We inspect building facades and fit each robot with the camera and rope gear that the customer's site needs. We want a wheeled wall-climbing robot, held on by a ducted fan, for a first look without scaffolding.

1. Ten robots a year.
2. It climbs dry, vertical concrete, render and painted plaster without preparation. Assume a tyre grip of 0.5.
3. It carries a 0.1 kg camera on its nose; we make the camera's bracket.
4. Without the camera it weighs at most 2.2 kg, and is at most 550 mm wide, 370 mm long and 150 mm high off the wall.
5. It climbs at 0.1 m/s or more and can turn on the wall.
6. It can lift any one wheel 15 mm clear of the wall, with the tyre still square to it, while the others hold. Ridges of 4 mm pass under the body.
7. It runs on our 22.2 V packs (2,200 mAh, 75C, 35 x 48 x 106 mm, 340 g, with thermistor) and draws about 1.9 kW at full power. A run lasts one minute. One person changes the pack on site.
8. It senses obstacles ahead, its tilt and its distance from the wall.
9. A switch on the robot and a radio command each stop all drives. It then hangs on our 8 mm safety rope; the attachment holds 1 kN.
10. A 12 mm test finger cannot reach the fan through its inlet or outlet.
11. It works outdoors in dry, dusty air at 10 to 30 °C.

The maker should be a general prototype and small-series workshop: printing, machining, sheet metal, woodwork, moulding and electronics assembly, with the usual suppliers of castings, coatings, motors and standard parts.

**Design reasoning**

**How hard it must be pressed on**

At the mass limit, robot and camera weigh 2.3 kg x 9.81 = 22.6 N. With a grip of 0.5 the wheels need 45 N toward the wall. Weight also tips the robot outward. Every wheel stands 20 mm behind its leg's axis, so the upper wheels are 50 mm from the fan's middle and the lower ones 90 mm. This design weighs 20 N with its camera, about 60 mm off the wall. At 46 N of suction the lower pair bears (46 x 50 + 20 x 60) / 140 = 25 N, or 12.5 N a wheel. If an upper wheel lifts, the wheel below it bears half the suction, 23 N, the most that any leg sees. If a lower wheel lifts, the other three cannot balance the robot, and it tips onto a caster under its tail, 112 mm from the middle. The line between the two wheels that then bear it passes 20 mm below the fan's middle, so the caster takes only (20 x 60 - 46 x 20) / 92 = 3 N. With all four wheels 90 mm from the fan it would take 20 x 60 / 112 = 11 N, and the tyres would no longer hold the weight.

**An open gap instead of a seal**

A sealed skirt would need far less power, but one rough joint lets it leak and the robot falls. I use one central fan above a flared shroud and accept a steady air gap. A 70 mm class fan with a 1,900 W motor should give about 46 N at a 9 mm gap; that is an estimate to be tested.

The shroud is 140 mm across and its rim stands 12 mm off the wall, unloaded. At 9 mm the gap's area is π x 132 x 9 = 3,730 mm². The fan's annulus has 3,030 mm², so the gap does not choke it.

**Keeping the gap on an uneven wall**

On a rigid four-wheel frame, one wheel on a 15 mm ledge raises the centre by 7.5 mm, and most of the suction goes. So each wheel gets its own leg.

The simplest leg is one arm from hip to wheel, 108 mm long. It tilts the tyre as it lifts, and a lower wheel asks 12.5 N x 0.108 m = 1.35 N m of the hip. I divide the leg instead: a 39.5 mm middle link between two knuckles, and an outer link that stays level. The hip then needs only 12.5 x 0.0395 = 0.49 N m, or about 0.55 with the rubber cover. With another wheel lifted it needs about 0.97.

Two wire stays per leg keep the outer link level. They wind off a drum at one knuckle as they wind onto the drum at the other. Without them suction would fold the knee. With a wheel lifted, the lower stay carries (23 x 108 - 51 x 9) / 9.3 = about 220 N. It is 1 mm wire rope in a 1.2 mm coat, with a hollow M3 adjuster to set the wheel square.

**One small winch per leg**

A standard servo at each hip would add over 50 g per leg. A 1000:1 micro gearmotor weighs 11 g and can sit on the body, pulling a braided tendon. The tendon passes over one knuckle and under the other, and both ends wind on the spool, so it lifts the wheel and also presses it down.

The motor's 0.2 N m on a 2.3 mm winding radius pulls 87 N. Acting on two 9 mm radii, with an estimated yield of 0.63, that gives 0.99 N m at the hip against 0.97 needed. This is too close for an estimate, so the yield must be measured; for a short time the motor gives 0.25 N m, or 1.23 at the hip. The gearbox holds the setting. A post carries the spool's far end, because the 3 mm motor shaft could not bear the pull alone.

**Knuckles and wheels**

The wheel runs 20 mm beside the leg's axis, so each knuckle is also tilted sideways. Two 10 x 15 x 3 mm ball bearings, 5.9 mm apart at their centres, take this on an aluminium pin. A tooth in a notch stops the travel just past 40 degrees; 35 would leave a lower wheel only 14 mm of lift. The stays dip by 19 degrees in the middle link, which keeps them on their drums up to 41 degrees. With a dip of 15 they would leave the drums at 37. A natural rubber cover keeps dust out and helps to straighten the leg.

Climbing asks 20 N x 0.0335 m / 4 = 0.17 N m of each wheel, and 0.34 when only two bear. A continuous-rotation servo stalls at 1.47 N m and should sustain about 0.45. At 55 rpm a 67 mm tyre runs at 0.19 m/s. Steering joints would add four more drives, so the robot turns by a speed difference between its sides.

Two ball casters stand 8.5 mm off the wall. If the legs sag evenly, they touch before the shroud does.

**The fan column**

The rotor is 68 mm across in a 69 mm bore, so it has 0.5 mm at the tips at up to 48,000 rpm. A duct that warps would touch it. I turn the duct from aluminium 6061 and mill four vanes from the web that carries the motor, so that bore and motor seat belong to one piece. Rotor, adapter and spinner are bought as one balanced set.

A printed grille with 7.3 mm slots guards the inlet. A ring and four spokes in the nozzle leave at most 9.5 mm at the outlet.

**The plate, the pack and the leads**

The body is 8 mm birch plywood. Aluminium of the same mass would be 2 mm thick and could not take the 4 mm deep channels for the leads. A 10 mm eye in the nose takes the rope.

The pack lies in foam in a vented printed bay behind the fan. The bay also carries the speed controller, power module, regulator and servo tester. The stop switch and the controller's run signal, which the radio can drop, lie in series in the main switch's enabling loop.

An ultrasonic ranger looks ahead, eight laser rangers read the distance to the wall and an inertial unit reads tilt. Leads to each leg leave the plate under a clip and hang in a slack bow, so they can be changed with their plugs on.

**Making ten a year**

No injection mould pays at this number, so the plastic pieces are printed, each lying so that its layers follow the main load where possible. The outer link's servo frame is a weak spot: its near post bears the wheel's moment across the layers, so it is widened under the leg's tube. Whether it bears 23 N x 31 mm = 0.7 N m is still to be worked out, and tried on a printed link. Links, brackets and bay are PETG, the nozzle ASA, the shroud and grille PLA. Only the leg cover has a mould, because it must stretch to nearly twice its girth when fitted. Pins, spools and couplers are turned from aluminium.

**Assembly and service**

Guard walls, casters, winches and battery bay go on the plate first. Legs are built aside, with stays and cover fitted, and held by four screws each. The fan drops in from above and the shroud rises from below; both hang on the duct's flange. Four screws free the shroud with its grille and open the way to the rotor. To change the motor, the whole fan column is lifted out, because the plate covers the hole to the adapter's set screw; the motor then leaves through the nozzle's guard ring. The pack slides out at the tail after two plugs, for power and temperature, and two gate screws.

**Check against the brief**

- Ten a year: met; one simple mould is the only moulding tool. Cost: not costed.
- Grip of 0.5: to be tested. At 46 N the design needs 20.1 / 46 = 0.44. Turning makes the tyres skid and uses some of that margin.
- Camera of 0.1 kg: met. Tape can let go over people's heads, so the nose has two 3.4 mm holes, 56 mm apart, for your bracket with M3 screws and locking nuts. They lie clear of the rope eye and the wood ahead of it, and on either side of the ranger, so that the bracket can bridge it. Bracket and camera must stay out of the ranger's view.
- Mass: 1.95 kg by estimate; to be weighed.
- Size: met, at 479 x 331 x 135 mm against 550 x 370 x 150.
- Speed: met, at 0.19 m/s nominal. Even if that is unloaded, climbing leaves 0.19 x (1 - 0.17 / 1.47) = 0.17 m/s against 0.1. Turning: to be tested.
- Wheel lift, upper wheels: to be tested. The travel is 39.5 x sin 40° = 25.4 mm, less about 3 mm that the body settles. The loaded legs give way further, and only about 16 mm of downward travel is left to correct them. The lower wheel on the other side then bears only (20 x 60 - 46 x 20) / 140 = 2 N.
- Wheel lift, lower wheels: to be tested nose up, missed nose down. The other three legs first set the body down level on its caster, which leaves 25.4 - 8.5 = 16.9 mm of lift. The shroud's rim is then 3.5 mm off the wall, and the suction there is still to be measured. If the body tips onto the caster instead, the lifted corner sinks by 3 + 5.5 x 140 / 92 = 11.4 mm and only 14 mm is left, so the firmware must hold the body level by its rangers. The caster takes 3 N off the tyres, so at a grip of 0.5 they hold 43 x 0.5 = 21.5 N against the 20 N weight, a thin margin. The safety rope must be ready to help there until the test is passed. All this holds only with the nose up. Nose down, the front caster would take (20 x 60 + 46 x 20) / 132 = 16 N and the tyres would hold only 30 x 0.5 = 15 N, so the firmware must allow a lift of any wheel only when the inertial unit reads nose up. Nose down this misses the brief: it would take about 58 N of suction, with a stronger fan and stronger winches, or your answer, still to be asked for, that lifting nose up is enough.
- Ridges of 4 mm: to be tested. At the working gap there is about 5.5 mm under the casters, so rangers and firmware must hold that gap to 1.5 mm. To cross a 15 mm ledge the whole body must rise, which costs suction; to be tested.
- Supply and power: met, 22.2 V x 86 A = 1.9 kW. Your 35 x 48 mm pack fits the bay, which is 38 x 54 mm inside.
- One-minute run: to be tested. The charge is enough, since 2.2 Ah / 86 A = 92 s and I end runs within 70 s, but cells that sag to 3.6 V also call the robot back. The robot is called back at 0.8 Ah drawn, after 33 s, which limits the climb to about 6 m; a call at 1 Ah, after 42 s, would leave too little time for the way down. In warm weather: to be tested. The pack warms by an estimated 30 K and the robot is also called back at 50 °C, so a pack that starts much above 30 °C ends early. One that starts at 30 °C ends near 60 °C, which its data sheet must allow.
- Pack change by one person: met, with a hex key.
- Sensing: fitted; to be tested.
- Stops: both are wired in; the firmware is still to be written and tested.
- Rope at 1 kN: to be tested. The wood ahead of the eye sees 1,000 / (2 x 9.6 x 8) = 6.5 MPa in shear.
- Test finger: met at inlet and outlet, with openings of 7.3 and 9.5 mm against 12.
- Dust and temperature: to be tested. Servos, gearmotors and fan motor are unsealed.

design.py (build123d, millimetres) builds the pieces and their assembly, and ends with product, the parts list, where each made piece names the folder of its shop programs. Its other words: bodies: what moves as one, the first standing still; joins: how the copies of a body hold; joints: a tree, each at 0 in the pose drawn; couples: gears, screws, belts and cables; rolls: how it runs on the floor; springs: their two ends; cables: drawn only; order: each copy with the way it comes from, and how far; show: about six seconds of the product at work; slack: loose by nature, but captive; along: threaded on before the wire is fixed; carries: the load of its use; yearly: how many are made in a year; spec: the ratings, loads, sizes and flows of such a product; drives: what moves each axis; tools: tool points with their payload. Part 1 of 3:

FILE: design.py
"""Wall-climbing robot: one ducted fan over a flared shroud, four tendon legs with servo wheels.

x runs along the legs, the robot drives toward -y, the wall is z = 0. A leg's own frame has x outward
and the knuckles' cheeks on +y; the left legs are the right ones turned half round, save for their outer links, which are mirrored.
"""
import math

from build123d import *


# ---------------------------------------------------------------- body plate
PLATE_Z, PLATE_T = 42, 8
DECK = PLATE_Z + PLATE_T
END_Y, PROW = 165, 0.6                      # half length; the tail stands out behind the battery as its bumper
NOSE_X, NOSE_R, NOSE_END = 24.3, 15, (34.7, END_Y - 4.3)
FLANK = [(67.8, 108), (73.9, 103.5), (86.2, 85), (86.2, 50), (98, 50), (111, 37), (111, 0)]
EDGE_X = FLANK[2][0]
ROPE_EYE_D, ROPE_EYE_Y, ROPE_EYE_CHAMFER = 10, -151, 1                 # for the safety rope; it tears out at 1.4 kN
CAMERA_HOLES = [(-28, -150), (28, -150)]    # for the buyer's bracket, on either side of the ultrasonic ranger
RING_R, RING_T, RING_H = 68, 5, 5           # guard wall round the cable trough
RING_BOSS_D, RING_BOSS_AT = 8, (48, 46.5)
CHANNEL_DEPTH, TROUGH_R = 4, (47, 62)       # cable channels
ROUTED_R = 2.2                              # inside corners
CHANNEL_X, REAR_CHANNEL_X = (22, 32.5), 27
MOTOR_CHANNEL_X, MOTOR_CHANNEL_Y, BRANCH_W = 50.6, 116.5, 6
WING_POCKET, WING_TUNNEL_W = (71, 88, 34), 14
RANGER_WINDOW, RANGER_WINDOW_X = (15.6, 7), -4.5
KEEL_POCKET_X, BOND = 55, 0.1               # it has room for the stays' adjusters; play for epoxy round the plate's inserts

# ---------------------------------------------------------------- fan
TOP_Z, OUTLET_D, NOZZLE_WALL = 135, 68, 1.2
COLLAR_D, COLLAR_Z, NOZZLE_FOOT_D = 74.6, (88.8, 95.8), 70.6
DUCT_D, DUCT_TOP = 72, 94.2
DUCT_BORE, DUCT_CHAMFER = 69, 1
DUCT_BANDS = [(74, 63), (73, 68), (DUCT_D, 72.5), (73.2, 84.4)]      # diameter, up to z
FLANGE_D, FLANGE_T, FLANGE_PCD = 88, 3, 82
FLANGE_CHAMFER = 0.3                        # breaks both edges of the flange's rim
HUB_D, VANE_Z, VANES, VANE_T, VANE_FILLET = 31, (62, 80), 4, 2.4, 5
SEAT_Z, SEAT_D, SEAT_HOLE = 65, 28.1, 10
FAN_MOTOR_D, FAN_MOTOR_L, FAN_MOTOR_PCD, FAN_SHAFT_D, FAN_SHAFT_L = 28, 56, 19, 4, 22   # 28 mm inrunner face
PHASE_PITCH, PHASE_Z, MAIN_D = 8, 108, 5    # AWG 10 silicone wire
ROTOR_D, ROTOR_HUB_D, ROTOR_CUP_D, ROTOR_Z, ROTOR_WEB, BLADES = 68, 30, 26.5, (44, 60), (52.5, 55.5), 10
BLADE_SECTIONS = [(12, 17, 56), (23, 19, 39), (35, 22, 28)]            # radius, chord, pitch angle
ADAPTER_D, ADAPTER_FLANGE_D, ADAPTER_Z, ROTOR_PCD, FAN_SET_Z = 10, 22, (33, 59.5), 16, 46.5
ADAPTER_FLOOR = SEAT_Z - FAN_SHAFT_L - 0.6
SPINNER_TIP_Z, SPINNER_TIP_D, SPINNER_R, SPINNER_LIP, SPINNER_SEAT_Z = 24, 9, 30, 4, 29
SPINNER_WALL, SPINNER_FLOOR = 1.2, (8.5, 31.5)                         # radius and z of the hollow's floor
SHROUD_D, SHROUD_DEPTH, SHROUD_NECK_D, SHROUD_BELLY, SHROUD_WALL = 140, 30, 74.6, (50.3, 24.3), 2
LUG_W, LUG_R = 9, 45
GRILLE_T, GRILLE_Z, GRILLE_RINGS, GRILLE_SPOKES = 1.2, (16, 19, 22), [4.2 + 8.5 * k for k in range(6)], 8      # finger guard in the shroud, no slot over 8 mm
OUTLET_RING_R, OUTLET_RING_Z = 24, (113, 119)                          # finger guard in the nozzle; the motor passes through it

# ---------------------------------------------------------------- legs
LEG_Y = 70
LEG_Z, HIP_X, LINK = 52.5, 119, 39.5
KNEE_X = HIP_X + LINK
TUBE_D, KNUCKLE_D = 15, 25
LIFT = (-40, 40)
TAB_X, TAB_END_X, TUBE_X, TAB_T = 67.4, 92, 88.5, 5
TAB_W, TAB_HOLES = 36, [(x, y) for x in (71.5, 81) for y in (-13.5, 13.5)]
KEEL_W, KEEL_H = 16, CHANNEL_DEPTH - 0.2    # a rib under the tab, sunk in the plate
DOME_Y, DRUM_Y, CHEEK_Y, KNUCKLE_PLAY = -1, -1.4, 1.2, 0.3             # tendon and stays run between dome and cheek, on the cheek's drum
NECK = [(8, 9.2), (15.4, 7.4)]              # cone between knuckle and tube: distance, radius
BEARING = (10, 15, 3)                       # open 6700: bore, outside, width
BEARING_YS, BEARING_SEAT_D = (DRUM_Y, TUBE_D / 2 - BEARING[2]), BEARING[1] - 0.03
SHOULDER_D, BOSS_D = 13.4, 11.4
PIN_D, PIN_END_Y, PIN_HEAD_T, PIN_SINK = BEARING[0] - 0.01, -7.4, 0.7, (6, 3.3)
PIN_SOCKET_D, PIN_END_D = BEARING[0] + 0.02, 4.4                       # the socket is reamed
PIN_CONE_Y = PIN_END_Y + (BEARING[0] - PIN_END_D) / 2 / math.tan(math.radians(118 / 2))   # the pin seats in the drill's cone
STOP_R, STOP_ANGLE, STOP_Y = (9.2, 13.4), 28, -5                       # a shoulder that swings in a notch of the dome
TENDON_D, TENDON_R, TENDON_WAY, TENDON_Y = 0.6, 9, 2, 0.62
DRUM_R = TENDON_R - TENDON_D / 2
WAY_SLOPE, WAY_BEND_R, WAY_Z = 22, 15, 3    # the lines leave the drums at this angle, and level out at this height in the outer link
WEB_R = TENDON_R - TENDON_WAY / 2           # a web between the lines' ways backs the drum against the tube
WEB_ANGLE = 2 * (math.degrees(math.asin(WEB_R / DRUM_R)) - WAY_SLOPE)  # how much of the drum it spans
ROOT_BEND_X, TENDON_EXITS, KNOT_X = 15, (5.8, 3.6), (25.5, 30.5)       # the knots lie beyond the cover's end
STAY_D, STAY_Y = 1.2, 0.3                   # 1 mm 7 x 7 wire rope, nylon coated
STAY_R, STAY_SLOPE, STAY_SAG_R = DRUM_R + STAY_D / 2, 19, 22           # it slides only on the middle link's roof or floor
SLOT_OPEN_X = 12.5                            # the middle link's slot lies open as far as its roof would be under 1.3 mm
STAY_TAB, SLEEVE = (-30, 4.6, -1), (4, 3.5)                            # where the stays turn along the tab; crimped stop
ADJUSTER, ADJUSTER_OUT = (10, 4, 2.5), 3    # hollow M3 screw: thread, across flats, head; it goes 3 mm in or out
LEAD_D, SERVO_LEAD_D = 1.6, 2.6             # AWG 30 and AWG 24 cores
CLIP_AT, CLIP_W, CLIP_H, CLIP_LEADS = (94.5, 39.3), 6, 4, {"leg ranger": (4, LEAD_D), "servo": (7, SERVO_LEAD_D)}   # distance from the screw, diameter
STUD_D, STUD_H, STUD_X = 4.5, 0.7, 20.5     # from the knuckles; one more in the middle
COVER_L, WAIST_D, BULGE_D, BULGE_BLEND = 88, 18.4, 27.6, 10
COVER_GRIP_D, COVER_INNER_BLEND = 14.6, 16  # stretches over the tubes
FRAME_X, FRAME_BORDER, GUSSET_X = (193.5, 198.6), 5, 183
GUSSET_Y, SHELF_T, SHELF_RANGER = 40, 3.6, (188.6, 24)
HAUNCH_Y = 7                                # the frame's near post is widened under the tube
LEAD_CROSS_X = 179.5                        # where a rear servo's lead passes under the leg, and a front ranger's lead over it

# ---------------------------------------------------------------- wheels
WIDTH, WHEEL_D, TYRE_W, RIM_D = 478.8, 67, 25.2, 52
AXLE_Z, WHEEL_X = WHEEL_D / 2, (WIDTH - TYRE_W) / 2
AXLE_Y = 20.25                              # the servo lies beside the knee's bulge
TREAD_PITCHES, TREAD_H = 26, 1.2
TREAD_BLOCKS = [[(0.7, 4.9), (6, 2.3), (6, -3.7), (0.7, -1.1)], [(7.3, 2.2), (13.6, 1.6), (13.6, -4), (7.3, -3.4)]]    # across, round
SERVO_L, SERVO_W, SERVO_BACK, SERVO_TOP, SERVO_BOSS, SERVO_OFFSET = 40.5, 20, 30.5, 8.8, 10, 10   # standard servo case
EAR_T, EAR_SPAN, EAR_PITCH, SERVO_SOCKET_X = 2.5, 54.5, (49, 10), -25.5
SPLINE_D, SPLINE_ROOT_D, SPLINE_TEETH, SPLINE_END = 5.9, 5.4, 25, 14   # 25-tooth servo spline
COUPLER_D, COUPLER_X = 9.5, (203.7, 209, 223)
SHANK_D, SHANK_FLATS = 7, 5.5
RIM_HUB_D, RIM_WALL, SPOKES, SPOKE_W, SPOKE_T, WHEEL_SCREW_X = 14, 1.8, 5, 6, 4, 227.6

# ---------------------------------------------------------------- tendon winches; y from the tendon toward the fan
WINCH_X, WINCH_Z = 46.6, 65
SPOOL_D = 20
SPOOL_CORE_D, SPOOL_HUB_D, SPOOL_Y, JOURNAL_D, SPOOL_SET_Y = 4, 10, (-10, -3.2, -2, 2, 3.2, 11), 4, -6.5
KNOT_R, KNOT_HOLE_D, KNOT_ROOM = 7, 1, 2.5  # one end of the tendon is knotted outside each flange
N20 = (12, 10, 12.5, 15)                    # 1000:1 micro gearmotor: width, height, gearbox, motor
N20_FACE_Y, N20_PITCH, N20_SHAFT_D, N20_FLAT, N20_SHAFT_L = -13.5, 9, 3, 2.5, 9.3
N20_BACK_Y, SPOOL_FLOOR = N20_FACE_Y - N20[2] - N20[3], N20_FACE_Y + N20_SHAFT_L + 0.4
BRACKET_W, FOOT_W, FOOT_T, FOOT_PITCH = 16, 26, 2.4, 20.8
BRACKET_WALL, FOOT_Y, FOOT_L = 1.3, -21, 9
POST_X, POST_TOP, EYE_D, EYE_X, EYE_Z = (-5.8, 1.4), 85, 4, -2.7, (76, 82)
POST_T, POST_PITCH = 7.5, 8.4
POST_Y = SPOOL_Y[4] + KNOT_ROOM + POST_T / 2

# ---------------------------------------------------------------- casters and sensors
CASTER_D, SPACER_T, BALL_D, BALL_Z = 33.5, 4.3, 25.4, 21.2
CASTER_Y, CASTER_PCD, CASTER_TAP, CASTER_SINK = 112, 20, 6.6, 2.3
SONAR_W, SONAR_TOP, SONAR_Z, SONAR_PITCH, SONAR_D, SONAR_HOLES, SONAR_BEVEL = 50, 92.6, 81.6, 25.8, 16, (43, 18.6), 2.6
SONAR_BOARD, SONAR_BOARD_HOLES = (45, 20), (41, 16.5)                  # HC-SR04; the housing's holes are slotted inward to meet its own
SONAR_Y, SONAR_WALL, SONAR_FOOT, SONAR_FOOT_HOLES = -136, 3, (7, 5), [(-19, -132.7), (19, -132.7)]
PCB_T = 1.6
RANGER, RANGER_HOLES, RANGER_SOCKET = (20, 15), [(6, -4.8), (6, 4.8)], (4.5, 6, 3)
WING_RANGER, IMU, RADIO, PAD_T = (99, 28), (16, 21), (16, 21), 1.5

# ---------------------------------------------------------------- control board
BOARD, BOARD_Y, BOARD_Z, BOARD_HOLES = (44, 82), -88, 57, (36, 74)
SOCKET_X = 18.2
SOCKET_Y = {"motor": 29, "servo": 20.8, "leg ranger": 12.2, "body ranger": 4.1}              # fore and aft on each side
BODY_SOCKETS = {"sonar": (10.4, -37.4), "supply": (9, 35), "module": (-1.3, 37.4), "imu": (-10.5, 37.4),
                "throttle": (-12.4, 10), "tester": (12.4, 10), "radio": (12.4, 1.5)}

# ---------------------------------------------------------------- power bay
BATTERY, BATTERY_Y, BATTERY_PLAY = (35, 106, 48), 49, 1.5              # a 6S 2200 mAh pack as sold
BATTERY_PAD, SIDE_PAD = (20, 70, 3), (26, 8, BATTERY_PLAY)             # foam on all six sides, drawn as squeezed by a quarter: room for a swelling pack
BAY_WALL, ROOF_T, ROOF_END, PILLAR_D, PILLAR_X, PILLAR_Y = 2.5, 3, 127, 7.5, 22.8, (55, 152.7)
BAY_X = BATTERY[0] / 2 + BATTERY_PLAY + BAY_WALL
BAY_END = BATTERY_Y + BATTERY[1] + BATTERY_PLAY
BATTERY_TOP = DECK + BATTERY_PAD[2] + BATTERY[2]
SIDE_PAD_Z = BATTERY_TOP - BATTERY[2] / 2
ROOF_Z = BATTERY_TOP + BATTERY_PAD[2] + ROOF_T
MAIN_Z = ROOF_Z + 8                         # height of the leads on the roof
VENT, VENT_AT = (21, 8), [(65 + 11.5 * k, z) for z, count in ((65.5, 7), (90, 6)) for k in range(count)]
GATE_Z, GATE_H, GATE_T = 65, 22, 3
UNIT_EAR, UNIT_EAR_T = 3.5, 2               # the screw's distance from a unit's case
UNIT_BOSS = 2                               # on the side walls: keeps the screws away from the cells and the vents open
ESC, ESC_Y = (27, 54, 14), 95
METER, METER_AT = (48, 26, 12), (118, 66.5)
REGULATOR, REGULATOR_AT = (44, 22, 11), (100, 93)
TESTER, TESTER_AT, KNOB = (42, 30, 9), (121, 65.5), (14, 12, 10)       # knob: from the middle, across, high
SWITCH_AT, SWITCH_NECK, SWITCH_LUG, SWITCH_LUG_Z, SWITCH_SHELF = (-27.5, 72), 6, 4.6, -18.1, (12, 20)
XT90, XT90_PITCH, XT90_POLES, PLUG_DEPTH = (21, 10, 20), 25, 11, 8     # the plug's grip; between the two sockets; between a plug's poles
BULLET = (4, 6, 12)                         # phase plug: pin, sleeve, the sleeve's length

# ---------------------------------------------------------------- fasteners
CLEAR = {1.6: 1.8, 2: 2.4, 2.5: 2.9, 3: 3.4}
SINK_D, SINK_H = 6.72, 1.86                 # ISO 10642 M3
X, Y, Z = Vector(1, 0, 0), Vector(0, 1, 0), Vector(0, 0, 1)
ADD, CUT, KEEP = Mode.ADD, Mode.SUBTRACT, Mode.INTERSECT
UP = (Align.CENTER, Align.CENTER, Align.MIN)


# ================================================================ features
def seat(point, out=Z):
    """A place whose z axis points out of the face at point."""
    return Plane(origin=point, z_dir=out).location


def polar(diameter, count, start=0):
    return [(diameter / 2 * math.cos(a), diameter / 2 * math.sin(a)) for a in (math.radians(start + 360 * k / count) for k in range(count))]


def grid(width, length):
    return [(x * width / 2, y * length / 2) for x in (-1, 1) for y in (-1, 1)]


def block(x, y, z, mode=ADD):
    with Locations((sum(x) / 2, sum(y) / 2, sum(z) / 2)):
        Box(abs(x[1] - x[0]), abs(y[1] - y[0]), abs(z[1] - z[0]), mode=mode)


def rod(start, end, d, mode=ADD):
    way = Vector(end) - Vector(start)
    with Locations(seat(start, way)):
        Cylinder(d / 2, way.length, align=UP, mode=mode)


def holes(places, d, depth, sunk=False):
    """Holes down from each place's face, countersunk for M3 if sunk."""
    with Locations(*places):
        Cylinder(d / 2, depth, align=(Align.CENTER, Align.CENTER, Align.MAX), mode=CUT)
        if sunk:
            Cone(SINK_D / 2 - SINK_H, SINK_D / 2, SINK_H, align=(Align.CENTER, Align.CENTER, Align.MAX), mode=CUT)


def outline(points, plane=Plane.XZ):
    """A sketch of straight lines; a point with a third number is reached by an arc of that radius."""
    with BuildSketch(plane) as sketch:
        with BuildLine():
            for a, b in zip(points, [*points[1:], points[0]]):
                RadiusArc(a[:2], b[:2], b[2]) if len(b) > 2 else Line(a[:2], b[:2])
        make_face()
    return sketch.sketch


def sector(radii, middle, angle, y):
    """A ring sector round a knuckle's axis, its middle measured from +x toward +z."""
    at = lambda r, a: (r * math.cos(math.radians(a)), r * math.sin(math.radians(a)))
    start, end = middle - angle / 2, middle + angle / 2
    return outline([at(radii[0], start) + (radii[0],), at(radii[1], start), at(radii[1], end) + (-radii[1],), at(radii[0], end)], Plane.XZ.offset(-y))


def turned_round(part, count):
    """A circular pattern of a part about z."""
    return [solid.rotate(Axis.Z, 360 * k / count, transform=True) for k in range(count) for solid in part.solids()]


def tendon_ways(runs):
    """The sketch of narrow ways along rounded polylines in a link's middle plane."""
    with BuildSketch(Plane.XZ) as sketch:
        for run in runs:
            with BuildLine(mode=Mode.PRIVATE) as way:
                FilletPolyline(*run, radius=WAY_BEND_R)
            SlotArc(way.wire(), TENDON_WAY)
    return sketch.sketch


def line_z(radius, x, slope=WAY_SLOPE):
    """Height over a link's axis of a line that leaves a drum at this radius, x from the knuckle's centre."""
    return radius / math.cos(math.radians(slope)) - abs(x) * math.tan(math.radians(slope))


def level_x(radius):
    """Where such a line has come down to its way in the outer link."""
    return (line_z(radius, 0) - WAY_Z) / math.tan(math.radians(WAY_SLOPE))


def spline_points(play=0.0):
    return [p for pair in zip(polar(SPLINE_D + play, SPLINE_TEETH), polar(SPLINE_ROOT_D + play, SPLINE_TEETH, 180 / SPLINE_TEETH)) for p in pair]


def root_stay(s):
    """The corners of the upper (1) or lower (-1) stay in the root link, from the hip's centre."""
    x, y, z = STAY_TAB
    return [(TAB_X - HIP_X, -s * y, z), (x, -s * y, z), (-ROOT_BEND_X, -s * STAY_Y, s * line_z(STAY_R, ROOT_BEND_X))]


def neck(side):
    (near, wide), (far, narrow) = NECK
    with Locations(Plane((side * near, 0, 0), Y, X * side).location):
        Cone(wide, narrow, far - near, align=UP)


def studs(x):
    rod((x, 0, -TUBE_D / 2 - STUD_H), (x, 0, TUBE_D / 2 + STUD_H), STUD_D)


# ================================================================ places
CORNERS = [("front left", -1, -1), ("front right", 1, -1), ("rear left", -1, 1), ("rear right", 1, 1)]     # name, side in x, end in y
LEGS = [Pos(0, end * LEG_Y, 0) * Rot(0, 0, 90 - 90 * side) for _, side, end in CORNERS]
HANDS = [side for _, side, _ in CORNERS]                     # +1: the servo lies on the cheek's side; every wheel lies behind its leg, so the front ones are nearer the fan
HIPS = [leg * Pos(HIP_X, 0, LEG_Z) for leg in LEGS]
KNEES = [leg * Pos(KNEE_X, 0, LEG_Z) for leg in LEGS]
KNUCKLES = [p * Rot(-90, 0, 0) for pair in zip(HIPS, KNEES) for p in pair]                                 # z along the pin
SERVOS = [leg * Pos(FRAME_X[0], hand * AXLE_Y, AXLE_Z) * Rot(90 - 90 * hand, 0, 0) for leg, hand in zip(LEGS, HANDS)]
AXLES = [leg * Pos(0, hand * AXLE_Y, AXLE_Z) * Rot(0, 90, 0) for leg, hand in zip(LEGS, HANDS)]            # z outward from the robot's middle
WINCHES = [Pos(side * WINCH_X, end * LEG_Y, WINCH_Z) * Rot(0, 0, 90 + 90 * end) for _, side, end in CORNERS]
POSTS = [winch * Pos(0, POST_Y, 0) * Rot(0, 0, 90 + 90 * side * end) for winch, (_, side, end) in zip(WINCHES, CORNERS)]
CASTERS = [Pos(0, end * CASTER_Y, PLATE_Z - SPACER_T) for end in (-1, 1)]
LEG_RANGERS = [leg * Pos(SHELF_RANGER[0], -hand * SHELF_RANGER[1], LEG_Z + TUBE_D / 2 - SHELF_T - PCB_T) for leg, hand in zip(LEGS, HANDS)]
BODY_RANGERS = [Pos(side * WING_RANGER[0], end * WING_RANGER[1], DECK) * Rot(0, 0, 90 - 90 * side) for _, side, end in CORNERS]
EAR_HOLES = [(SERVO_OFFSET + y, z) for y, z in grid(*EAR_PITCH)]
CLIPS = [Pos(side * CLIP_AT[0], end * CLIP_AT[1], DECK) * Rot(0, 0, 90 - 90 * end) for _, side, end in CORNERS]
on_wall = lambda side, at: Plane((side * (BAY_X + UNIT_BOSS), *at), Y * side, X * side).location
UNITS = {"Speed controller": (Pos(0, ESC_Y, ROOF_Z), ESC), "Power module": (on_wall(-1, METER_AT), METER),
         "Regulator": (on_wall(1, REGULATOR_AT), REGULATOR), "Servo tester": (on_wall(1, TESTER_AT), TESTER)}
MAIN_SOCKETS = [Plane((s * XT90_PITCH / 2, METER[1] / 2, METER[2] / 2), X, Y).location for s in (1, -1)]       # on the power module: speed controller, battery
PHASE_SOCKETS = [seat((k * PHASE_PITCH, -ESC[1] / 2, MAIN_Z - ROOF_Z), -Y) for k in (-1, 0, 1)]                # on the speed controller

# each is the face of the piece that holds the insert or takes the head
TAB_SEATS = [leg * seat((x, y, PLATE_Z), -Z) for leg in LEGS for x, y in TAB_HOLES]
STAY_SEATS = [hip * seat(root_stay(s)[0], -X) for hip in HIPS for s in (1, -1)]
POST_SEATS = [post * seat((s * POST_PITCH / 2, 0, PLATE_Z - WINCH_Z), -Z) for post in POSTS for s in (-1, 1)]
RING_SEATS = [seat((side * RING_BOSS_AT[0], end * RING_BOSS_AT[1], PLATE_Z), -Z) for side in (1, -1) for end in (-1, 1)]
PILLAR_SEATS = [seat((s * PILLAR_X, y, PLATE_Z), -Z) for s in (-1, 1) for y in PILLAR_Y]
FOOT_SEATS = [winch * Pos(s * FOOT_PITCH / 2, FOOT_Y, DECK - WINCH_Z) for winch in WINCHES for s in (-1, 1)]
DUCT_SEATS = [Pos(x, y, DECK) for x, y in polar(FLANGE_PCD, 4)]
SHROUD_SEATS = [Pos(x, y, DECK) for x, y in polar(FLANGE_PCD, 4, 45)]
SONAR_SEATS = [seat((x, y, PLATE_Z), -Z) for x, y in SONAR_FOOT_HOLES]
CASTER_SEATS = [caster * Pos(x, y, SPACER_T + PLATE_T - CASTER_SINK) for caster in CASTERS for x, y in polar(CASTER_PCD, 3, 90)]
BOARD_SEATS = [Pos(x, BOARD_Y + y, DECK) for x, y in grid(*BOARD_HOLES)]
EAR_SEATS = [servo * seat((0, y, z), -X) for servo in SERVOS for y, z in EAR_HOLES]
RANGER_SEATS = ([ranger * seat((x, y, PCB_T), -Z) for ranger in LEG_RANGERS for x, y in RANGER_HOLES]
                + [ranger * Pos(x, y, 0) for ranger in BODY_RANGERS for x, y in RANGER_HOLES])
UNIT_SEATS = [place * Pos(s * (size[0] / 2 + UNIT_EAR), 0, 0) for place, size in UNITS.values() for s in (-1, 1)]
GATE_SEATS = [seat((s * PILLAR_X, BAY_END, GATE_Z), Y) for s in (-1, 1)]
SUNK_SEATS = TAB_SEATS + POST_SEATS + RING_SEATS + PILLAR_SEATS + SONAR_SEATS       # in the plate's underside
PLATE_BORES = [(DUCT_SEATS, 4 + BOND, 6.4), (FOOT_SEATS + BOARD_SEATS, 3.5 + BOND, 6), (RANGER_SEATS[8:] + CLIPS, 3 + BOND, 5),       # for inserts and screw heads: places, diameter, depth
               ([place * Pos(0, 0, CASTER_SINK) for place in CASTER_SEATS], 6.2, CASTER_SINK)]
SONAR_BOLTS = [seat((x, SONAR_Y - SONAR_WALL, SONAR_Z + z), -Y) for x, z in grid(*SONAR_BOARD_HOLES)]


def lifted(places, height):
    return [place * Pos(0, 0, height) for place in places]


# ================================================================ body
def plate_outline():
    with BuildSketch() as sketch:
        with BuildLine():
            Line((0, END_Y + PROW), (NOSE_X, END_Y))
            RadiusArc((NOSE_X, END_Y), NOSE_END, NOSE_R)
            Polyline(NOSE_END, *FLANK)
            mirror(about=Plane.YZ)
            mirror(about=Plane.XZ)
        make_face()
        fillet([v for v in sketch.vertices() if math.dist((abs(v.X), abs(v.Y)), FLANK[3]) < 0.1], ROUTED_R)
    return sketch.sketch


def plate_channels():
    """A trough round each side of the fan, with branches to the winches and the wings, and a pocket for each leg's keel."""
    with BuildSketch() as sketch:
        Circle(TROUGH_R[1])
        Circle(TROUGH_R[0], mode=CUT)
        for end, x in ((-1, CHANNEL_X[0]), (1, REAR_CHANNEL_X)):
            with Locations((0, end * TROUGH_R[1] / 2)):
                Rectangle(2 * x, TROUGH_R[1], mode=CUT)
        fillet([v for v in sketch.vertices() if abs(v.Y) > 1], ROUTED_R)
        for _, side, end in CORNERS:
            inner = CHANNEL_X[0] if end < 0 else REAR_CHANNEL_X
            with Locations((side * (inner + CHANNEL_X[1]) / 2, end * (MOTOR_CHANNEL_Y + TROUGH_R[0]) / 2)):
                RectangleRounded(CHANNEL_X[1] - inner, MOTOR_CHANNEL_Y - TROUGH_R[0], ROUTED_R)
            with Locations((side * CHANNEL_X[1], end * MOTOR_CHANNEL_Y)):
                Circle(BRANCH_W)
            SlotCenterPoint((side * (CHANNEL_X[1] + MOTOR_CHANNEL_X) / 2, end * MOTOR_CHANNEL_Y), (side * MOTOR_CHANNEL_X, end * MOTOR_CHANNEL_Y), BRANCH_W)
            with Locations((side * (KEEL_POCKET_X + TAB_END_X) / 2, end * LEG_Y)):
                RectangleRounded(TAB_END_X - KEEL_POCKET_X, KEEL_W + 0.4, ROUTED_R)
        for side in (-1, 1):
            with Locations((side * sum(WING_POCKET[:2]) / 2, 0)):
                RectangleRounded(WING_POCKET[1] - WING_POCKET[0], 2 * WING_POCKET[2], ROUTED_R)
            with Locations((side * (TROUGH_R[1] + WING_POCKET[0]) / 2, 0)):
                Rectangle(24, WING_TUNNEL_W)
    return sketch.sketch


def plate_openings():
    """The fan's opening, with notches that clock the shroud, and the windows of the body's rangers."""
    with BuildSketch() as sketch:
        Circle(SHROUD_NECK_D / 2 + 0.2)
        with PolarLocations(0, 2, 45, 180):
            RectangleRounded(2 * LUG_R + 0.4, LUG_W + 0.4, ROUTED_R)
        with Locations(*[ranger * Pos(RANGER_WINDOW_X, 0, -DECK) for ranger in BODY_RANGERS]):
            RectangleRounded(*RANGER_WINDOW, ROUTED_R)
    return sketch.sketch


def make_body_plate():
    """Birch plywood with its face grain along the legs, sealed and painted."""
    with BuildPart() as plate:
        extrude(Pos(0, 0, PLATE_Z) * plate_outline(), PLATE_T, dir=Z)
        extrude(Pos(0, 0, DECK) * plate_channels(), CHANNEL_DEPTH, dir=-Z, mode=CUT)
        extrude(Pos(0, 0, DECK) * plate_openings(), PLATE_T, dir=-Z, mode=CUT)
        holes(SUNK_SEATS, CLEAR[3], PLATE_T, sunk=True)
        holes(CASTER_SEATS, CLEAR[3], PLATE_T)
        for places, d, depth in PLATE_BORES:
            holes(places, d, depth)
        holes([Pos(x, y, DECK) for x, y in CAMERA_HOLES], CLEAR[3], PLATE_T)
        holes([Pos(0, ROPE_EYE_Y, DECK)], ROPE_EYE_D, PLATE_T)
        chamfer(plate.edges(Select.LAST).filter_by(GeomType.CIRCLE), ROPE_EYE_CHAMFER)
    return plate.part


def make_guard_wall():
    """Half the ring round the cable trough, which it bridges; the left one is turned over. Origin: the ring's middle."""
    with BuildPart() as wall:
        with BuildSketch() as ring:
            Circle(RING_R)
            Circle(RING_R - RING_T, mode=CUT)
            for end, x in ((-1, CHANNEL_X[0] - 3), (1, CHANNEL_X[1] + 1)):       # open under the board and the battery
                with Locations((x - RING_R, end * RING_R)):
                    Rectangle(2 * RING_R, 2 * RING_R, mode=CUT)
            fillet([v for v in ring.vertices() if abs(v.Y) > 1], 2)
            with Locations(*[(RING_BOSS_AT[0], end * RING_BOSS_AT[1]) for end in (-1, 1)]):
                Circle(RING_BOSS_D / 2)
                Circle(2, mode=CUT)
        extrude(amount=RING_H / 2, both=True)
    return wall.part


def make_lead_clip():
    """Squeezes a leg's two leads onto the wing. Origin: the foot of its screw."""
    with BuildPart() as clip:
        block((-CLIP_W / 2, CLIP_W / 2), (-CLIP_W / 2, CLIP_LEADS["servo"][0] + CLIP_W / 2), (0, CLIP_H))
        for y, d in CLIP_LEADS.values():
            block((-CLIP_W, CLIP_W), (y - d / 2, y + d / 2), (0, d - 0.1), CUT)
        holes([Pos(0, 0, CLIP_H)], CLEAR[2], CLIP_H)
    return clip.part


def make_caster_spacer():
    with BuildPart() as spacer:
        Cylinder(CASTER_D / 2, SPACER_T, align=UP)
        holes([Pos(x, y, SPACER_T) for x, y in polar(CASTER_PCD, 3, 90)], CLEAR[3], SPACER_T)
    return spacer.part


def make_sonar_housing():
    """Origin: the middle of its back face, between the transducers."""
    top, bottom = SONAR_TOP - SONAR_Z, DECK - SONAR_Z
    with BuildPart() as housing:
        with BuildSketch(Plane.XZ) as wall:
            with Locations((0, (top + bottom) / 2)):
                Rectangle(SONAR_W, top - bottom)
            fillet(wall.vertices().group_by(Axis.Y)[-1], 2)
            with GridLocations(SONAR_PITCH, 0, 2, 1):
                Circle(SONAR_D / 2 + 0.3, mode=CUT)
            for a, b in zip(grid(*SONAR_HOLES), grid(*SONAR_BOARD_HOLES)):
                SlotCenterPoint(((a[0] + b[0]) / 2, (a[1] + b[1]) / 2), b, CLEAR[1.6], mode=CUT)
            Polygon((-8.3, top), (-4.5, 3.6), (4.5, 3.6), (8.3, top), align=None, mode=CUT)     # notch for the crystal
        extrude(amount=SONAR_WALL)
        chamfer(housing.edges().filter_by(Axis.X).group_by(Axis.Z)[0].sort_by(Axis.Y)[0], SONAR_BEVEL)
        block((-SONAR_W / 2, SONAR_W / 2), (0, SONAR_FOOT[0]), (bottom, bottom + SONAR_FOOT[1]))
        block((-5.5, 5.5), (-1.8, 0), (-10.5, -6.5), CUT)       # for the header's solder tails
        holes([seat((x, y - SONAR_Y, bottom), -Z) for x, y in SONAR_FOOT_HOLES], 4, SONAR_FOOT[1])
    return housing.part


def make_control_board():
    with BuildPart() as board:
        with BuildSketch():
            RectangleRounded(*BOARD, 2)
            with GridLocations(*BOARD_HOLES, 2, 2):
                Circle(2.7 / 2, mode=CUT)
        extrude(amount=PCB_T)
    return board.part


def make_battery_bay():
    """A vented tunnel. Its rear is cut back, so that finger and thumb can take the pack."""
    front, inner, ceiling = BATTERY_Y - BATTERY_PLAY - BAY_WALL, BAY_X - BAY_WALL, ROOF_Z - ROOF_T
    with BuildPart() as bay:
        block((-BAY_X, BAY_X), (front, BAY_END), (DECK, ROOF_Z))
        with BuildSketch(Plane.XY.offset(ceiling)):
            with Locations((SWITCH_AT[0] + SWITCH_SHELF[0] / 2, SWITCH_AT[1])):
                RectangleRounded(2 * SWITCH_SHELF[0], SWITCH_SHELF[1], 3)
        extrude(amount=ROOF_T)
        for side in (-1, 1):
            rod((side * PILLAR_X, PILLAR_Y[0], DECK), (side * PILLAR_X, PILLAR_Y[0], ROOF_Z), PILLAR_D)
            block((side * inner, side * (PILLAR_X + PILLAR_D / 2)), (PILLAR_Y[1] - PILLAR_D / 2, BAY_END), (DECK, ceiling))
        block((-inner, inner), (front + BAY_WALL, BAY_END), (DECK, ceiling), CUT)
        block((-inner, inner), (front, BAY_END), (DECK, ceiling - 20), CUT)       # leaves the battery's front stop
        extrude(outline([(ROOF_END, ROOF_Z), (ROOF_END, ceiling), (BAY_END, DECK + GATE_H), (BAY_END, ROOF_Z)], Plane.YZ), 2 * BAY_X, both=True, mode=CUT)
        for side in (-1, 1):
            with BuildSketch(Plane.YZ.offset(side * BAY_X)):
                with Locations(*[at for at in VENT_AT if all(math.dist((side * BAY_X, *at), boss.position) > VENT[1] + 2 for boss in UNIT_SEATS)]):
                    SlotOverall(*VENT, rotation=90)
            extrude(amount=-side * BAY_WALL, mode=CUT)
        holes(lifted(PILLAR_SEATS, -PLATE_T) + GATE_SEATS, 4, 6)
        with Locations(*lifted(UNIT_SEATS[2:], -UNIT_BOSS)):
            Cone(3 + UNIT_BOSS, 3, UNIT_BOSS, align=UP)
        holes(UNIT_SEATS, 3, 3.6)
        holes([Pos(*SWITCH_AT, ROOF_Z)], SWITCH_NECK + 0.2, ROOF_T)
    return bay.part


def make_battery_gate():
    """Covers the pack's whole end. Origin: the middle of its foot."""
    with BuildPart() as gate:
        with BuildSketch():
            for size in ((2 * PILLAR_X + PILLAR_D, GATE_H), (BATTERY[0], BATTERY_TOP - DECK)):
                RectangleRounded(*size, 3, align=(Align.CENTER, Align.MIN))
            with Locations((0, GATE_Z - DECK)), GridLocations(2 * PILLAR_X, 0, 2, 1):
                Circle(CLEAR[3] / 2, mode=CUT)
        extrude(amount=GATE_T)
    return gate.part


# ================================================================ fan
def vane_window():
    """One opening between two stator vanes."""
    with BuildSketch(Plane.XY.offset(VANE_Z[0])) as window:
        Circle(DUCT_BORE / 2)
        Circle(HUB_D / 2, mode=CUT)
        with Locations((VANE_T / 2, VANE_T / 2)):
            Rectangle(DUCT_BORE, DUCT_BORE, align=Align.MIN, mode=KEEP)
        fillet(window.vertices(), VANE_FILLET)
    return window.sketch


def duct_bands():
    """The duct's outside from the flange up: (radius, z), with 45 degree steps between the bands."""
    bands, points = [*DUCT_BANDS, (DUCT_D, DUCT_TOP - DUCT_CHAMFER)], [(DUCT_BANDS[0][0] / 2, DECK + FLANGE_T)]
    for (d, z), (after, _) in zip(bands, bands[1:]):
        points += [(d / 2, z - abs(after - d) / 4), (after / 2, z + abs(after - d) / 4)]
    return points + [(DUCT_D / 2, DUCT_TOP - DUCT_CHAMFER)]


def make_fan_duct():
    rim, top = FLANGE_D / 2, DECK + FLANGE_T
    flange = [(rim - FLANGE_CHAMFER, DECK), (rim, DECK + FLANGE_CHAMFER), (rim, top - FLANGE_CHAMFER), (rim - FLANGE_CHAMFER, top)]
    outside = [(DUCT_D / 2 - 0.4, PLATE_Z), (DUCT_D / 2, PLATE_Z + 0.4), (DUCT_D / 2, DECK), *flange, *duct_bands()]
    bore = DUCT_BORE / 2
    inside = [(DUCT_D / 2 - DUCT_CHAMFER, DUCT_TOP), (bore, DUCT_TOP), (bore, VANE_Z[1]), (SEAT_D / 2 + 0.4, VANE_Z[1]), (SEAT_D / 2, VANE_Z[1] - 0.4), (SEAT_D / 2, SEAT_Z),
              (SEAT_HOLE / 2, SEAT_Z), (SEAT_HOLE / 2, VANE_Z[0]), (bore, VANE_Z[0]), (bore, PLATE_Z)]
    with BuildPart() as duct:
        revolve(outline(outside + inside), Axis.Z)
        for k in range(VANES):
            extrude(vane_window().rotate(Axis.Z, k * 360 / VANES), VANE_Z[1] - VANE_Z[0], mode=CUT)
        holes(lifted(DUCT_SEATS + SHROUD_SEATS, FLANGE_T), CLEAR[3], FLANGE_T)
        holes([Pos(x, y, SEAT_Z) for x, y in polar(FAN_MOTOR_PCD, 4)], CLEAR[3], SEAT_Z - VANE_Z[0])
        holes([seat((0, DUCT_D / 2, FAN_SET_Z), Y)], 3.5, 3)      # reaches the adapter's set screw; the shroud's neck closes it
    return duct.part


def make_nozzle():
    sleeve, foot = DUCT_D / 2 + 0.15, NOZZLE_FOOT_D / 2 - NOZZLE_WALL
    cone = lambda r: DUCT_TOP - DUCT_CHAMFER + DUCT_D / 2 - r        # rests on the duct's chamfer
    with BuildPart() as nozzle:
        revolve(outline([(COLLAR_D / 2, COLLAR_Z[0]), (COLLAR_D / 2, COLLAR_Z[1]), (NOZZLE_FOOT_D / 2, COLLAR_Z[1]), (OUTLET_D / 2, TOP_Z),
                         (OUTLET_D / 2 - NOZZLE_WALL, TOP_Z), (foot, cone(foot)), (sleeve, cone(sleeve)), (sleeve, COLLAR_Z[0])]), Axis.Z)
        holes([seat((k * PHASE_PITCH, DUCT_D / 2, PHASE_Z), Y) for k in (-1, 0, 1)], BULLET[1] + 0.4, 6)    # the phase leads pass with their plugs on
        with BuildSketch(Plane.XY.offset(OUTLET_RING_Z[0])):
            Circle(OUTLET_RING_R)
            with PolarLocations(0, 2, 45, 180):
                Rectangle(OUTLET_D, GRILLE_T)
            Circle(OUTLET_RING_R - GRILLE_T, mode=CUT)
        extrude(amount=OUTLET_RING_Z[1] - OUTLET_RING_Z[0])
    return nozzle.part


def bell(drop=0.0):
    """Three points of the shroud's inside, from its rim to its throat."""
    belly = SHROUD_WALL * math.sqrt(0.5)
    return [(r, z - drop) for r, z in ((SHROUD_D / 2 - 2 * SHROUD_WALL, PLATE_Z - SHROUD_DEPTH), (SHROUD_BELLY[0] - belly, SHROUD_BELLY[1] - belly), (DUCT_BORE / 2, PLATE_Z - 1))]


def make_inlet_grille():
    """Lies low in the shroud, where the air is slow; the spokes' ends follow the bell."""
    low, rings, high = GRILLE_Z
    rim, _, throat = points = bell(0.2)
    with BuildPart() as grille:
        with BuildSketch(Plane.XY.offset(low)):
            with PolarLocations(0, GRILLE_SPOKES // 2, 0, 180):
                Rectangle(SHROUD_D, GRILLE_T)
        extrude(amount=high - low)
        with BuildSketch(Plane.XZ):
            with BuildLine():
                ThreePointArc(*points)
                Polyline(throat, (0, throat[1]), (0, rim[1]), rim)
            make_face()
        revolve(axis=Axis.Z, mode=KEEP)
        with BuildSketch(Plane.XY.offset(low)):
            for r in GRILLE_RINGS[::-1]:
                Circle(r + GRILLE_T / 2)
                Circle(r - GRILLE_T / 2, mode=CUT)
        extrude(amount=rings - low)
    return grille.part


def make_shroud():
    rim, neck, bore, sleeve = PLATE_Z - SHROUD_DEPTH, SHROUD_NECK_D / 2, DUCT_BORE / 2, DUCT_D / 2 + 0.1
    with BuildPart() as shroud:
        with BuildSketch(Plane.XZ):
            with BuildLine():
                Polyline((bore, PLATE_Z - 1), (bore, PLATE_Z - 0.2), (sleeve, PLATE_Z - 0.2), (sleeve, DECK), (neck, DECK), (neck, PLATE_Z - 1))
                ThreePointArc((neck, PLATE_Z - 1), SHROUD_BELLY, (SHROUD_D / 2, rim + 0.6))
                Polyline((SHROUD_D / 2, rim + 0.6), (SHROUD_D / 2, rim), (SHROUD_D / 2 - 2 * SHROUD_WALL, rim))
                ThreePointArc(*bell())
            make_face()
        revolve(axis=Axis.Z)
        with BuildSketch(Plane.XY.offset(PLATE_Z)):      # lugs
            with PolarLocations(0, 2, 45, 180):
                RectangleRounded(2 * LUG_R, LUG_W, ROUTED_R)
            Circle(neck - 0.5, mode=CUT)
        extrude(amount=PLATE_T)
        holes(SHROUD_SEATS, 4, 6.4)
    return shroud.part


# ================================================================ leg
def cheek_end(far):
    """A tube from x = far to a knuckle's flat half, with the lines' drum and its web, two bearing seats and the shoulder."""
    side, (inner, outer), seat_r, mouth = math.copysign(1, far), BEARING_YS, BEARING_SEAT_D / 2, BEARING[1] / 2 + 0.3
    with BuildPart() as end:
        Sphere(KNUCKLE_D / 2, rotation=(90, 0, 0))
        neck(side)
        block((far, -side * (KNUCKLE_D / 2 - KNUCKLE_PLAY)), (CHEEK_Y, TUBE_D / 2), (-KNUCKLE_D, KNUCKLE_D), KEEP)
        rod((side * (BEARING[1] / 2 + 1), 0, 0), (far, 0, 0), TUBE_D - 0.02)
        rod((0, -TUBE_D, 0), (0, CHEEK_Y, 0), KNUCKLE_D + 2 * KNUCKLE_PLAY, CUT)
        rod((0, DRUM_Y, 0), (0, CHEEK_Y, 0), 2 * DRUM_R)
        web = [(side * x, s * line_z(WEB_R, x)) for x, s in ((DRUM_R / 2, 1), (STOP_R[1], 1), (STOP_R[1], -1), (DRUM_R / 2, -1))]
        extrude(outline(web, Plane.XZ.offset(-CHEEK_Y)), CHEEK_Y - DRUM_Y, dir=-Y)
        extrude(sector(STOP_R, 90 - 90 * side, STOP_ANGLE, DRUM_Y), DRUM_Y - STOP_Y, dir=-Y)
        revolve(outline([(0, inner), (mouth, inner), (seat_r, inner + 0.3), (seat_r, inner + BEARING[2]), (SHOULDER_D / 2, inner + BEARING[2]), (SHOULDER_D / 2, outer),
                         (seat_r, outer), (seat_r, TUBE_D / 2 - 0.3), (mouth, TUBE_D / 2), (0, TUBE_D / 2)], Plane.XY), Axis.Y, mode=CUT)
        studs(side * STUD_X)
    return end.part


def make_root_link():
    """Origin: the hip's centre."""
    face, mouth = TUBE_X - HIP_X, KNUCKLE_D / 2 - 1.5
    with BuildPart() as link:
        add(cheek_end(face))
        with BuildSketch(Plane.XY.offset(-TAB_T / 2)):
            with Locations(((TAB_X + TAB_END_X) / 2 - HIP_X, 0)):
                RectangleRounded(TAB_END_X - TAB_X, TAB_W, 1)
        extrude(amount=TAB_T)
        block((TAB_X - HIP_X, face), (-KEEL_W / 2, KEEL_W / 2), (-TAB_T / 2 - KEEL_H, 0))
        # blend between tab and tube
        extrude(outline([(face - 2, 0), (face, 0), (face, TAB_T / 2 + 2), (face - 2, TAB_T / 2, 2)]), 5.5, both=True)
        holes([Pos(x - HIP_X, y, TAB_T / 2) for x, y in TAB_HOLES], 4, TAB_T)
        ways = [[(-mouth, s * line_z(TENDON_R, mouth)), (-ROOT_BEND_X, s * line_z(TENDON_R, ROOT_BEND_X)), (face, z), (face - 4, z + 0.7)] for s, z in zip((1, -1), TENDON_EXITS)]
        extrude(tendon_ways(ways), TENDON_WAY / 2, both=True, mode=CUT)
        # the stays run on through the keel to their adjusters
        for s in (1, -1):
            with BuildLine(mode=Mode.PRIVATE) as way:
                FilletPolyline(*root_stay(s), (-mouth, -s * STAY_Y, s * line_z(STAY_R, mouth)), radius=WAY_BEND_R)
            with BuildSketch(Plane(root_stay(s)[0], z_dir=X)):
                Circle(STAY_D / 2 + 0.25)
            sweep(path=way.wire(), mode=CUT)
            holes([seat(root_stay(s)[0], -X)], 4, ADJUSTER[0] + 0.5)
    return link.part


def make_middle_link():
    """Origin: the hip's centre. Two domes with deep sockets for the pins; the same either way round."""
    with BuildPart() as dome:
        Sphere(KNUCKLE_D / 2, rotation=(90, 0, 0))
        neck(1)
        block((-KNUCKLE_D, KNUCKLE_D), (-KNUCKLE_D, DOME_Y), (-KNUCKLE_D, KNUCKLE_D), KEEP)
        rod((0, 0, 0), (LINK / 2, 0, 0), TUBE_D)
        rod((0, DOME_Y, 0), (0, KNUCKLE_D, 0), KNUCKLE_D + 2 * KNUCKLE_PLAY, CUT)
        # the drum's end turns in a recess, so that no line slips off it
        socket, recess, floor = PIN_SOCKET_D / 2, DRUM_R + KNUCKLE_PLAY, DRUM_Y - KNUCKLE_PLAY
        revolve(outline([(0, 0), (recess, 0), (recess, floor), (BOSS_D / 2, floor), (BOSS_D / 2, DRUM_Y), (socket, DRUM_Y), (socket, PIN_CONE_Y),
                         (PIN_END_D / 2, PIN_END_Y), (0, PIN_END_Y)], Plane.XY), Axis.Y, mode=CUT)
        extrude(sector((DRUM_R, STOP_R[1]), 180, STOP_ANGLE + LIFT[1] - LIFT[0] + 1, 0), KNUCKLE_PLAY - STOP_Y, dir=-Y, mode=CUT)
        # room for the drum's web
        extrude(sector((DRUM_R, STOP_R[1]), 180, WEB_ANGLE + LIFT[1] - LIFT[0], 0), -floor, dir=-Y, mode=CUT)
        holes([seat((0, PIN_END_Y, 0), Y)], 4, 4.1)
    with BuildPart() as link:
        add(dome.part)
        add(dome.part.solid().rotate(Axis((LINK / 2, 0, 0), Y), 180, transform=True))
        studs(LINK / 2)
        # one slot for all four lines: the tendon's runs cross in it, and the stays bear on its curved roof and floor
        mouth, roof = KNUCKLE_D / 2 - 2, STAY_SAG_R - STAY_D / 2
        half, z = roof * math.sin(math.radians(STAY_SLOPE)), lambda x: line_z(STAY_R + STAY_D / 2, x, STAY_SLOPE)
        upper = [(mouth, z(mouth)), (LINK / 2 - half, z(LINK / 2 - half)), (LINK / 2 + half, z(LINK / 2 - half), -roof), (LINK - mouth, z(mouth))]
        extrude(outline(upper + [(LINK - x, -height, *arc) for x, height, *arc in upper]), TENDON_WAY / 2, both=True, mode=CUT)
        for ends in ((DRUM_R, SLOT_OPEN_X), (LINK - DRUM_R, LINK - SLOT_OPEN_X)):
            block(ends, (-TENDON_WAY / 2, TENDON_WAY / 2), (-TUBE_D, TUBE_D), CUT)
    return link.part


def outer_link(hand):
    """Origin: the knee's centre. hand: the side in y on which the servo lies."""
    (back, face), tip, axle = (x - KNEE_X for x in FRAME_X), GUSSET_X - KNEE_X, AXLE_Z - LEG_Z
    middle, top, mouth = hand * (AXLE_Y + SERVO_OFFSET), axle + SERVO_W / 2 + FRAME_BORDER, KNUCKLE_D / 2 - 1.5
    with BuildPart() as link:
        add(cheek_end(face))
        with BuildSketch(Plane.YZ.offset(back)):
            with Locations((middle, axle)):
                RectangleRounded(EAR_PITCH[0] + 2 * FRAME_BORDER + 1, SERVO_W + 2 * FRAME_BORDER, FRAME_BORDER)
        extrude(amount=face - back)
        haunch = [(FRAME_BORDER, 0), (-HAUNCH_Y, 0), (-HAUNCH_Y, axle), (FRAME_BORDER, axle - HAUNCH_Y - FRAME_BORDER)]
        extrude(outline([(hand * y, z) for y, z in haunch], Plane.YZ.offset(back)), face - back, dir=X)
        loft([outline([(tip, -5), (face, -5), (face, 2.5), (tip, 2.5)], Plane.XZ.offset(-hand * 5.4)),
              outline([(back, top - 2), (face, top - 2), (face, top), (back, top)], Plane.XZ.offset(-hand * GUSSET_Y))])
        with BuildSketch(Plane.YZ.offset(back)):
            with Locations((middle, axle)):
                Rectangle(SERVO_L + 0.4, SERVO_W + 0.4)
        extrude(amount=face - back, mode=CUT)
        holes([seat((back, hand * (AXLE_Y + y), axle + z), -X) for y, z in EAR_HOLES], 4, face - back)
        # shelf for the ranger
        block((tip, face), (0, -hand * (SHELF_RANGER[1] + RANGER[1] / 2 + 1)), (TUBE_D / 2 - SHELF_T, TUBE_D / 2))
        holes([Pos(SHELF_RANGER[0] - KNEE_X + u, v - hand * SHELF_RANGER[1], TUBE_D / 2) for u, v in RANGER_HOLES], 3, SHELF_T)
        # ways for tendon and stays, and the knots' pocket, open from above
        ways = [[(mouth, s * line_z(STAY_R, mouth)), (level_x(STAY_R), s * WAY_Z), (KNOT_X[0] + 1, s * WAY_Z)] for s in (1, -1)]
        extrude(tendon_ways(ways), TENDON_WAY / 2, both=True, mode=CUT)
        block(KNOT_X, (-2.5, 2.5), (-WAY_Z - 1.4, TUBE_D), CUT)
        # the stays run on to sleeves sunk in the end face
        ends = [seat((face, 0, s * WAY_Z), X) for s in (1, -1)]
        holes(ends, TENDON_WAY - 0.1, face - KNOT_X[1] + 1)
        holes(ends, SLEEVE[0] + 0.4, SLEEVE[1] + 0.5)
    return link.part


def make_outer_link_a():
    return outer_link(1)


def make_outer_link_b():
    return outer_link(-1)

def make_pivot_pin():
    """Origin: the knuckle's centre, z along its axis. It carries two 6700 bearings, and its screw draws it onto the floor of the dome's socket."""
    top, journal = TUBE_D / 2 + PIN_HEAD_T, PIN_D / 2
    with BuildPart() as pin:
        revolve(outline([(CLEAR[3] / 2, PIN_END_Y), (PIN_END_D / 2, PIN_END_Y), (journal, PIN_CONE_Y), (journal, TUBE_D / 2), (BOSS_D / 2, TUBE_D / 2),
                         (BOSS_D / 2, top), (CLEAR[3] / 2, top)]), Axis.Z)
        holes([Pos(0, 0, top)], *PIN_SINK)
    return pin.part


def cover_line(waist, bulge, blend):
    """Half the cover's length along its outside or inside: (x, radius) points, with the radii of the arcs."""
    run = math.sqrt((bulge + blend) ** 2 - (waist + blend) ** 2)
    u, r = run * bulge / (bulge + blend), (waist + blend) * bulge / (bulge + blend)
    return [(LINK / 2 - run, waist), (LINK / 2 - u, r, -blend), (LINK / 2 + u, r, bulge), (LINK / 2 + run, waist, -blend)]


def cover_half(inside):
    """The solid that half the cover's outside or inside encloses."""
    if inside:
        r, deep, w, x = COVER_GRIP_D / 2, TUBE_D / 2 + STUD_H, STUD_D / 2 + 0.1, LINK / 2 + STUD_X
        line = [(0, deep), (w, deep), (w + 0.8, r), *cover_line(r, KNUCKLE_D / 2 + 0.1, COVER_INNER_BLEND), (x - w - 0.8, r), (x - w, deep), (x + w, deep), (x + w + 0.8, r), (COVER_L / 2, r)]
    else:
        line = [(0, WAIST_D / 2), *cover_line(WAIST_D / 2, BULGE_D / 2, BULGE_BLEND), (COVER_L / 2, WAIST_D / 2)]
    with BuildPart() as half:
        revolve(outline([(0, 0), *line, (COVER_L / 2, 0)], Plane.XY), Axis.X)
    return half.part


def make_leg_cover():
    """The return spring of both knuckles; three grooves catch the links' studs."""
    with BuildPart() as cover:
        add(cover_half(False))
        add(cover_half(True), mode=CUT)
        mirror(about=Plane.YZ)
    return cover.part


# ================================================================ wheel
def make_coupler():
    """Origin: its shoulder, z outward. Takes the 25-tooth servo spline."""
    start, end = COUPLER_X[0] - COUPLER_X[1], COUPLER_X[2] - COUPLER_X[1]
    floor = FRAME_X[0] + SPLINE_END - COUPLER_X[1]
    with BuildPart() as coupler:
        revolve(outline([(CLEAR[3] / 2, start), (COUPLER_D / 2 - 0.3, start), (COUPLER_D / 2, start + 0.3), (COUPLER_D / 2, 0), (SHANK_D / 2, 0),
                         (SHANK_D / 2, end - 0.5), (SHANK_D / 2 - 0.5, end), (CLEAR[3] / 2, end)]), Axis.Z)
        with BuildSketch(Plane.XY.offset(start)):
            Polygon(*spline_points(0.1), align=None)
        extrude(amount=floor - start, mode=CUT)
        for side in (-1, 1):
            block((-SHANK_D, SHANK_D), (side * SHANK_FLATS / 2, side * SHANK_D), (0, end), CUT)
    return coupler.part


def make_wheel_rim():
    """Origin: the tyre's middle, z outward."""
    side, neck, r = TYRE_W / 2 - 0.3, COUPLER_X[1] - WHEEL_X, RIM_D / 2 - 0.02
    with BuildPart() as rim:
        revolve(outline([(r - RIM_WALL, -side), (r - 0.5, -side), (r, -side + 0.5), (r, side - 1.2), (r + 1, side - 1.2), (r + 1, side), (r - RIM_WALL, side)]), Axis.Z)
        revolve(outline([(0, neck), (COUPLER_D / 2, neck), (COUPLER_D / 2, -side), (RIM_HUB_D / 2, -side + 2), (RIM_HUB_D / 2, side), (0, side)]), Axis.Z)
        with BuildSketch(Plane.XY.offset(side)):         # spokes
            with PolarLocations((r - 1) / 2, SPOKES):
                Rectangle(r - 1, SPOKE_W)
        extrude(amount=-SPOKE_T)
        with BuildSketch(Plane.XY.offset(neck)):
            Circle(SHANK_D / 2 + 0.1)
            Rectangle(2 * SHANK_D, SHANK_FLATS + 0.2, mode=KEEP)
        extrude(amount=COUPLER_X[2] - COUPLER_X[1], mode=CUT)
        holes([Pos(0, 0, side)], CLEAR[3], side - neck)
        holes([Pos(0, 0, side)], 6.4, side + WHEEL_X - WHEEL_SCREW_X)
    return rim.part


# ================================================================ tendon winch
def make_motor_bracket():
    """Origin: the spool's middle. Takes the 12 x 10 mm face of a micro gearmotor."""
    base = DECK - WINCH_Z
    with BuildPart() as bracket:
        block((-BRACKET_W / 2, BRACKET_W / 2), (N20_BACK_Y, N20_FACE_Y + BRACKET_WALL), (base, N20[1] / 2))
        block((-FOOT_W / 2, FOOT_W / 2), (FOOT_Y - FOOT_L / 2, FOOT_Y + FOOT_L / 2), (base, base + FOOT_T))
        block((-N20[0] / 2 - 0.1, N20[0] / 2 + 0.1), (N20_BACK_Y, N20_FACE_Y), (-N20[1] / 2, N20[1]), CUT)
        holes([seat((0, N20_FACE_Y + BRACKET_WALL, 0), Y)], 4.2, BRACKET_WALL)
        holes([seat((s * N20_PITCH / 2, N20_FACE_Y + BRACKET_WALL, 0), Y) for s in (-1, 1)], CLEAR[1.6], BRACKET_WALL)
        holes([Pos(s * FOOT_PITCH / 2, FOOT_Y, base + FOOT_T) for s in (-1, 1)], CLEAR[2.5], FOOT_T)
    return bracket.part


def make_spool():
    """Origin: the middle of its groove, z along its axis. Its hub takes the gearmotor's 3 mm D shaft."""
    (back, rear, a, b, front, end), hub, flange, core, journal = SPOOL_Y, SPOOL_HUB_D / 2, SPOOL_D / 2, SPOOL_CORE_D / 2, JOURNAL_D / 2
    floor, drilled = SPOOL_FLOOR, N20_SHAFT_D / 2 - 0.1
    with BuildPart() as spool:
        revolve(outline([(N20_SHAFT_D / 2 + 0.3, back), (hub, back), (hub, rear), (flange, rear), (flange, a), (core, a), (core, b), (flange, b), (flange, front), (journal, front),
                         (journal, end - 0.4), (journal - 0.4, end), (0, end), (0, floor + 1.44), (drilled, floor + 0.6), (drilled, floor), (N20_SHAFT_D / 2, floor),
                         (N20_SHAFT_D / 2, back + 0.3)]), Axis.Z)
        holes([seat((0, -hub, SPOOL_SET_Y), -Y)], 2.5, hub)
        holes([Pos(KNOT_R, 0, front)], KNOT_HOLE_D, front - rear)
    return spool.part


def make_spool_post():
    """Origin: the middle of the journal's bore. Carries the spool's far end, with two eyes for cable ties."""
    base = DECK - WINCH_Z
    with BuildPart() as post:
        with BuildSketch(Plane.XZ):
            Circle(BRACKET_W / 2)
            Rectangle(BRACKET_W, -base, align=(Align.CENTER, Align.MAX))
            with Locations((sum(POST_X) / 2, 0)):
                Rectangle(POST_X[1] - POST_X[0], POST_TOP - WINCH_Z, align=(Align.CENTER, Align.MIN))
            with Locations(*[(EYE_X, z - WINCH_Z) for z in EYE_Z]):
                Circle(EYE_D / 2, mode=CUT)
            Circle(JOURNAL_D / 2 + 0.1, mode=CUT)
        extrude(amount=POST_T / 2, both=True)
        holes([seat((s * POST_PITCH / 2, 0, base), -Z) for s in (-1, 1)], 4, 6)
    return post.part
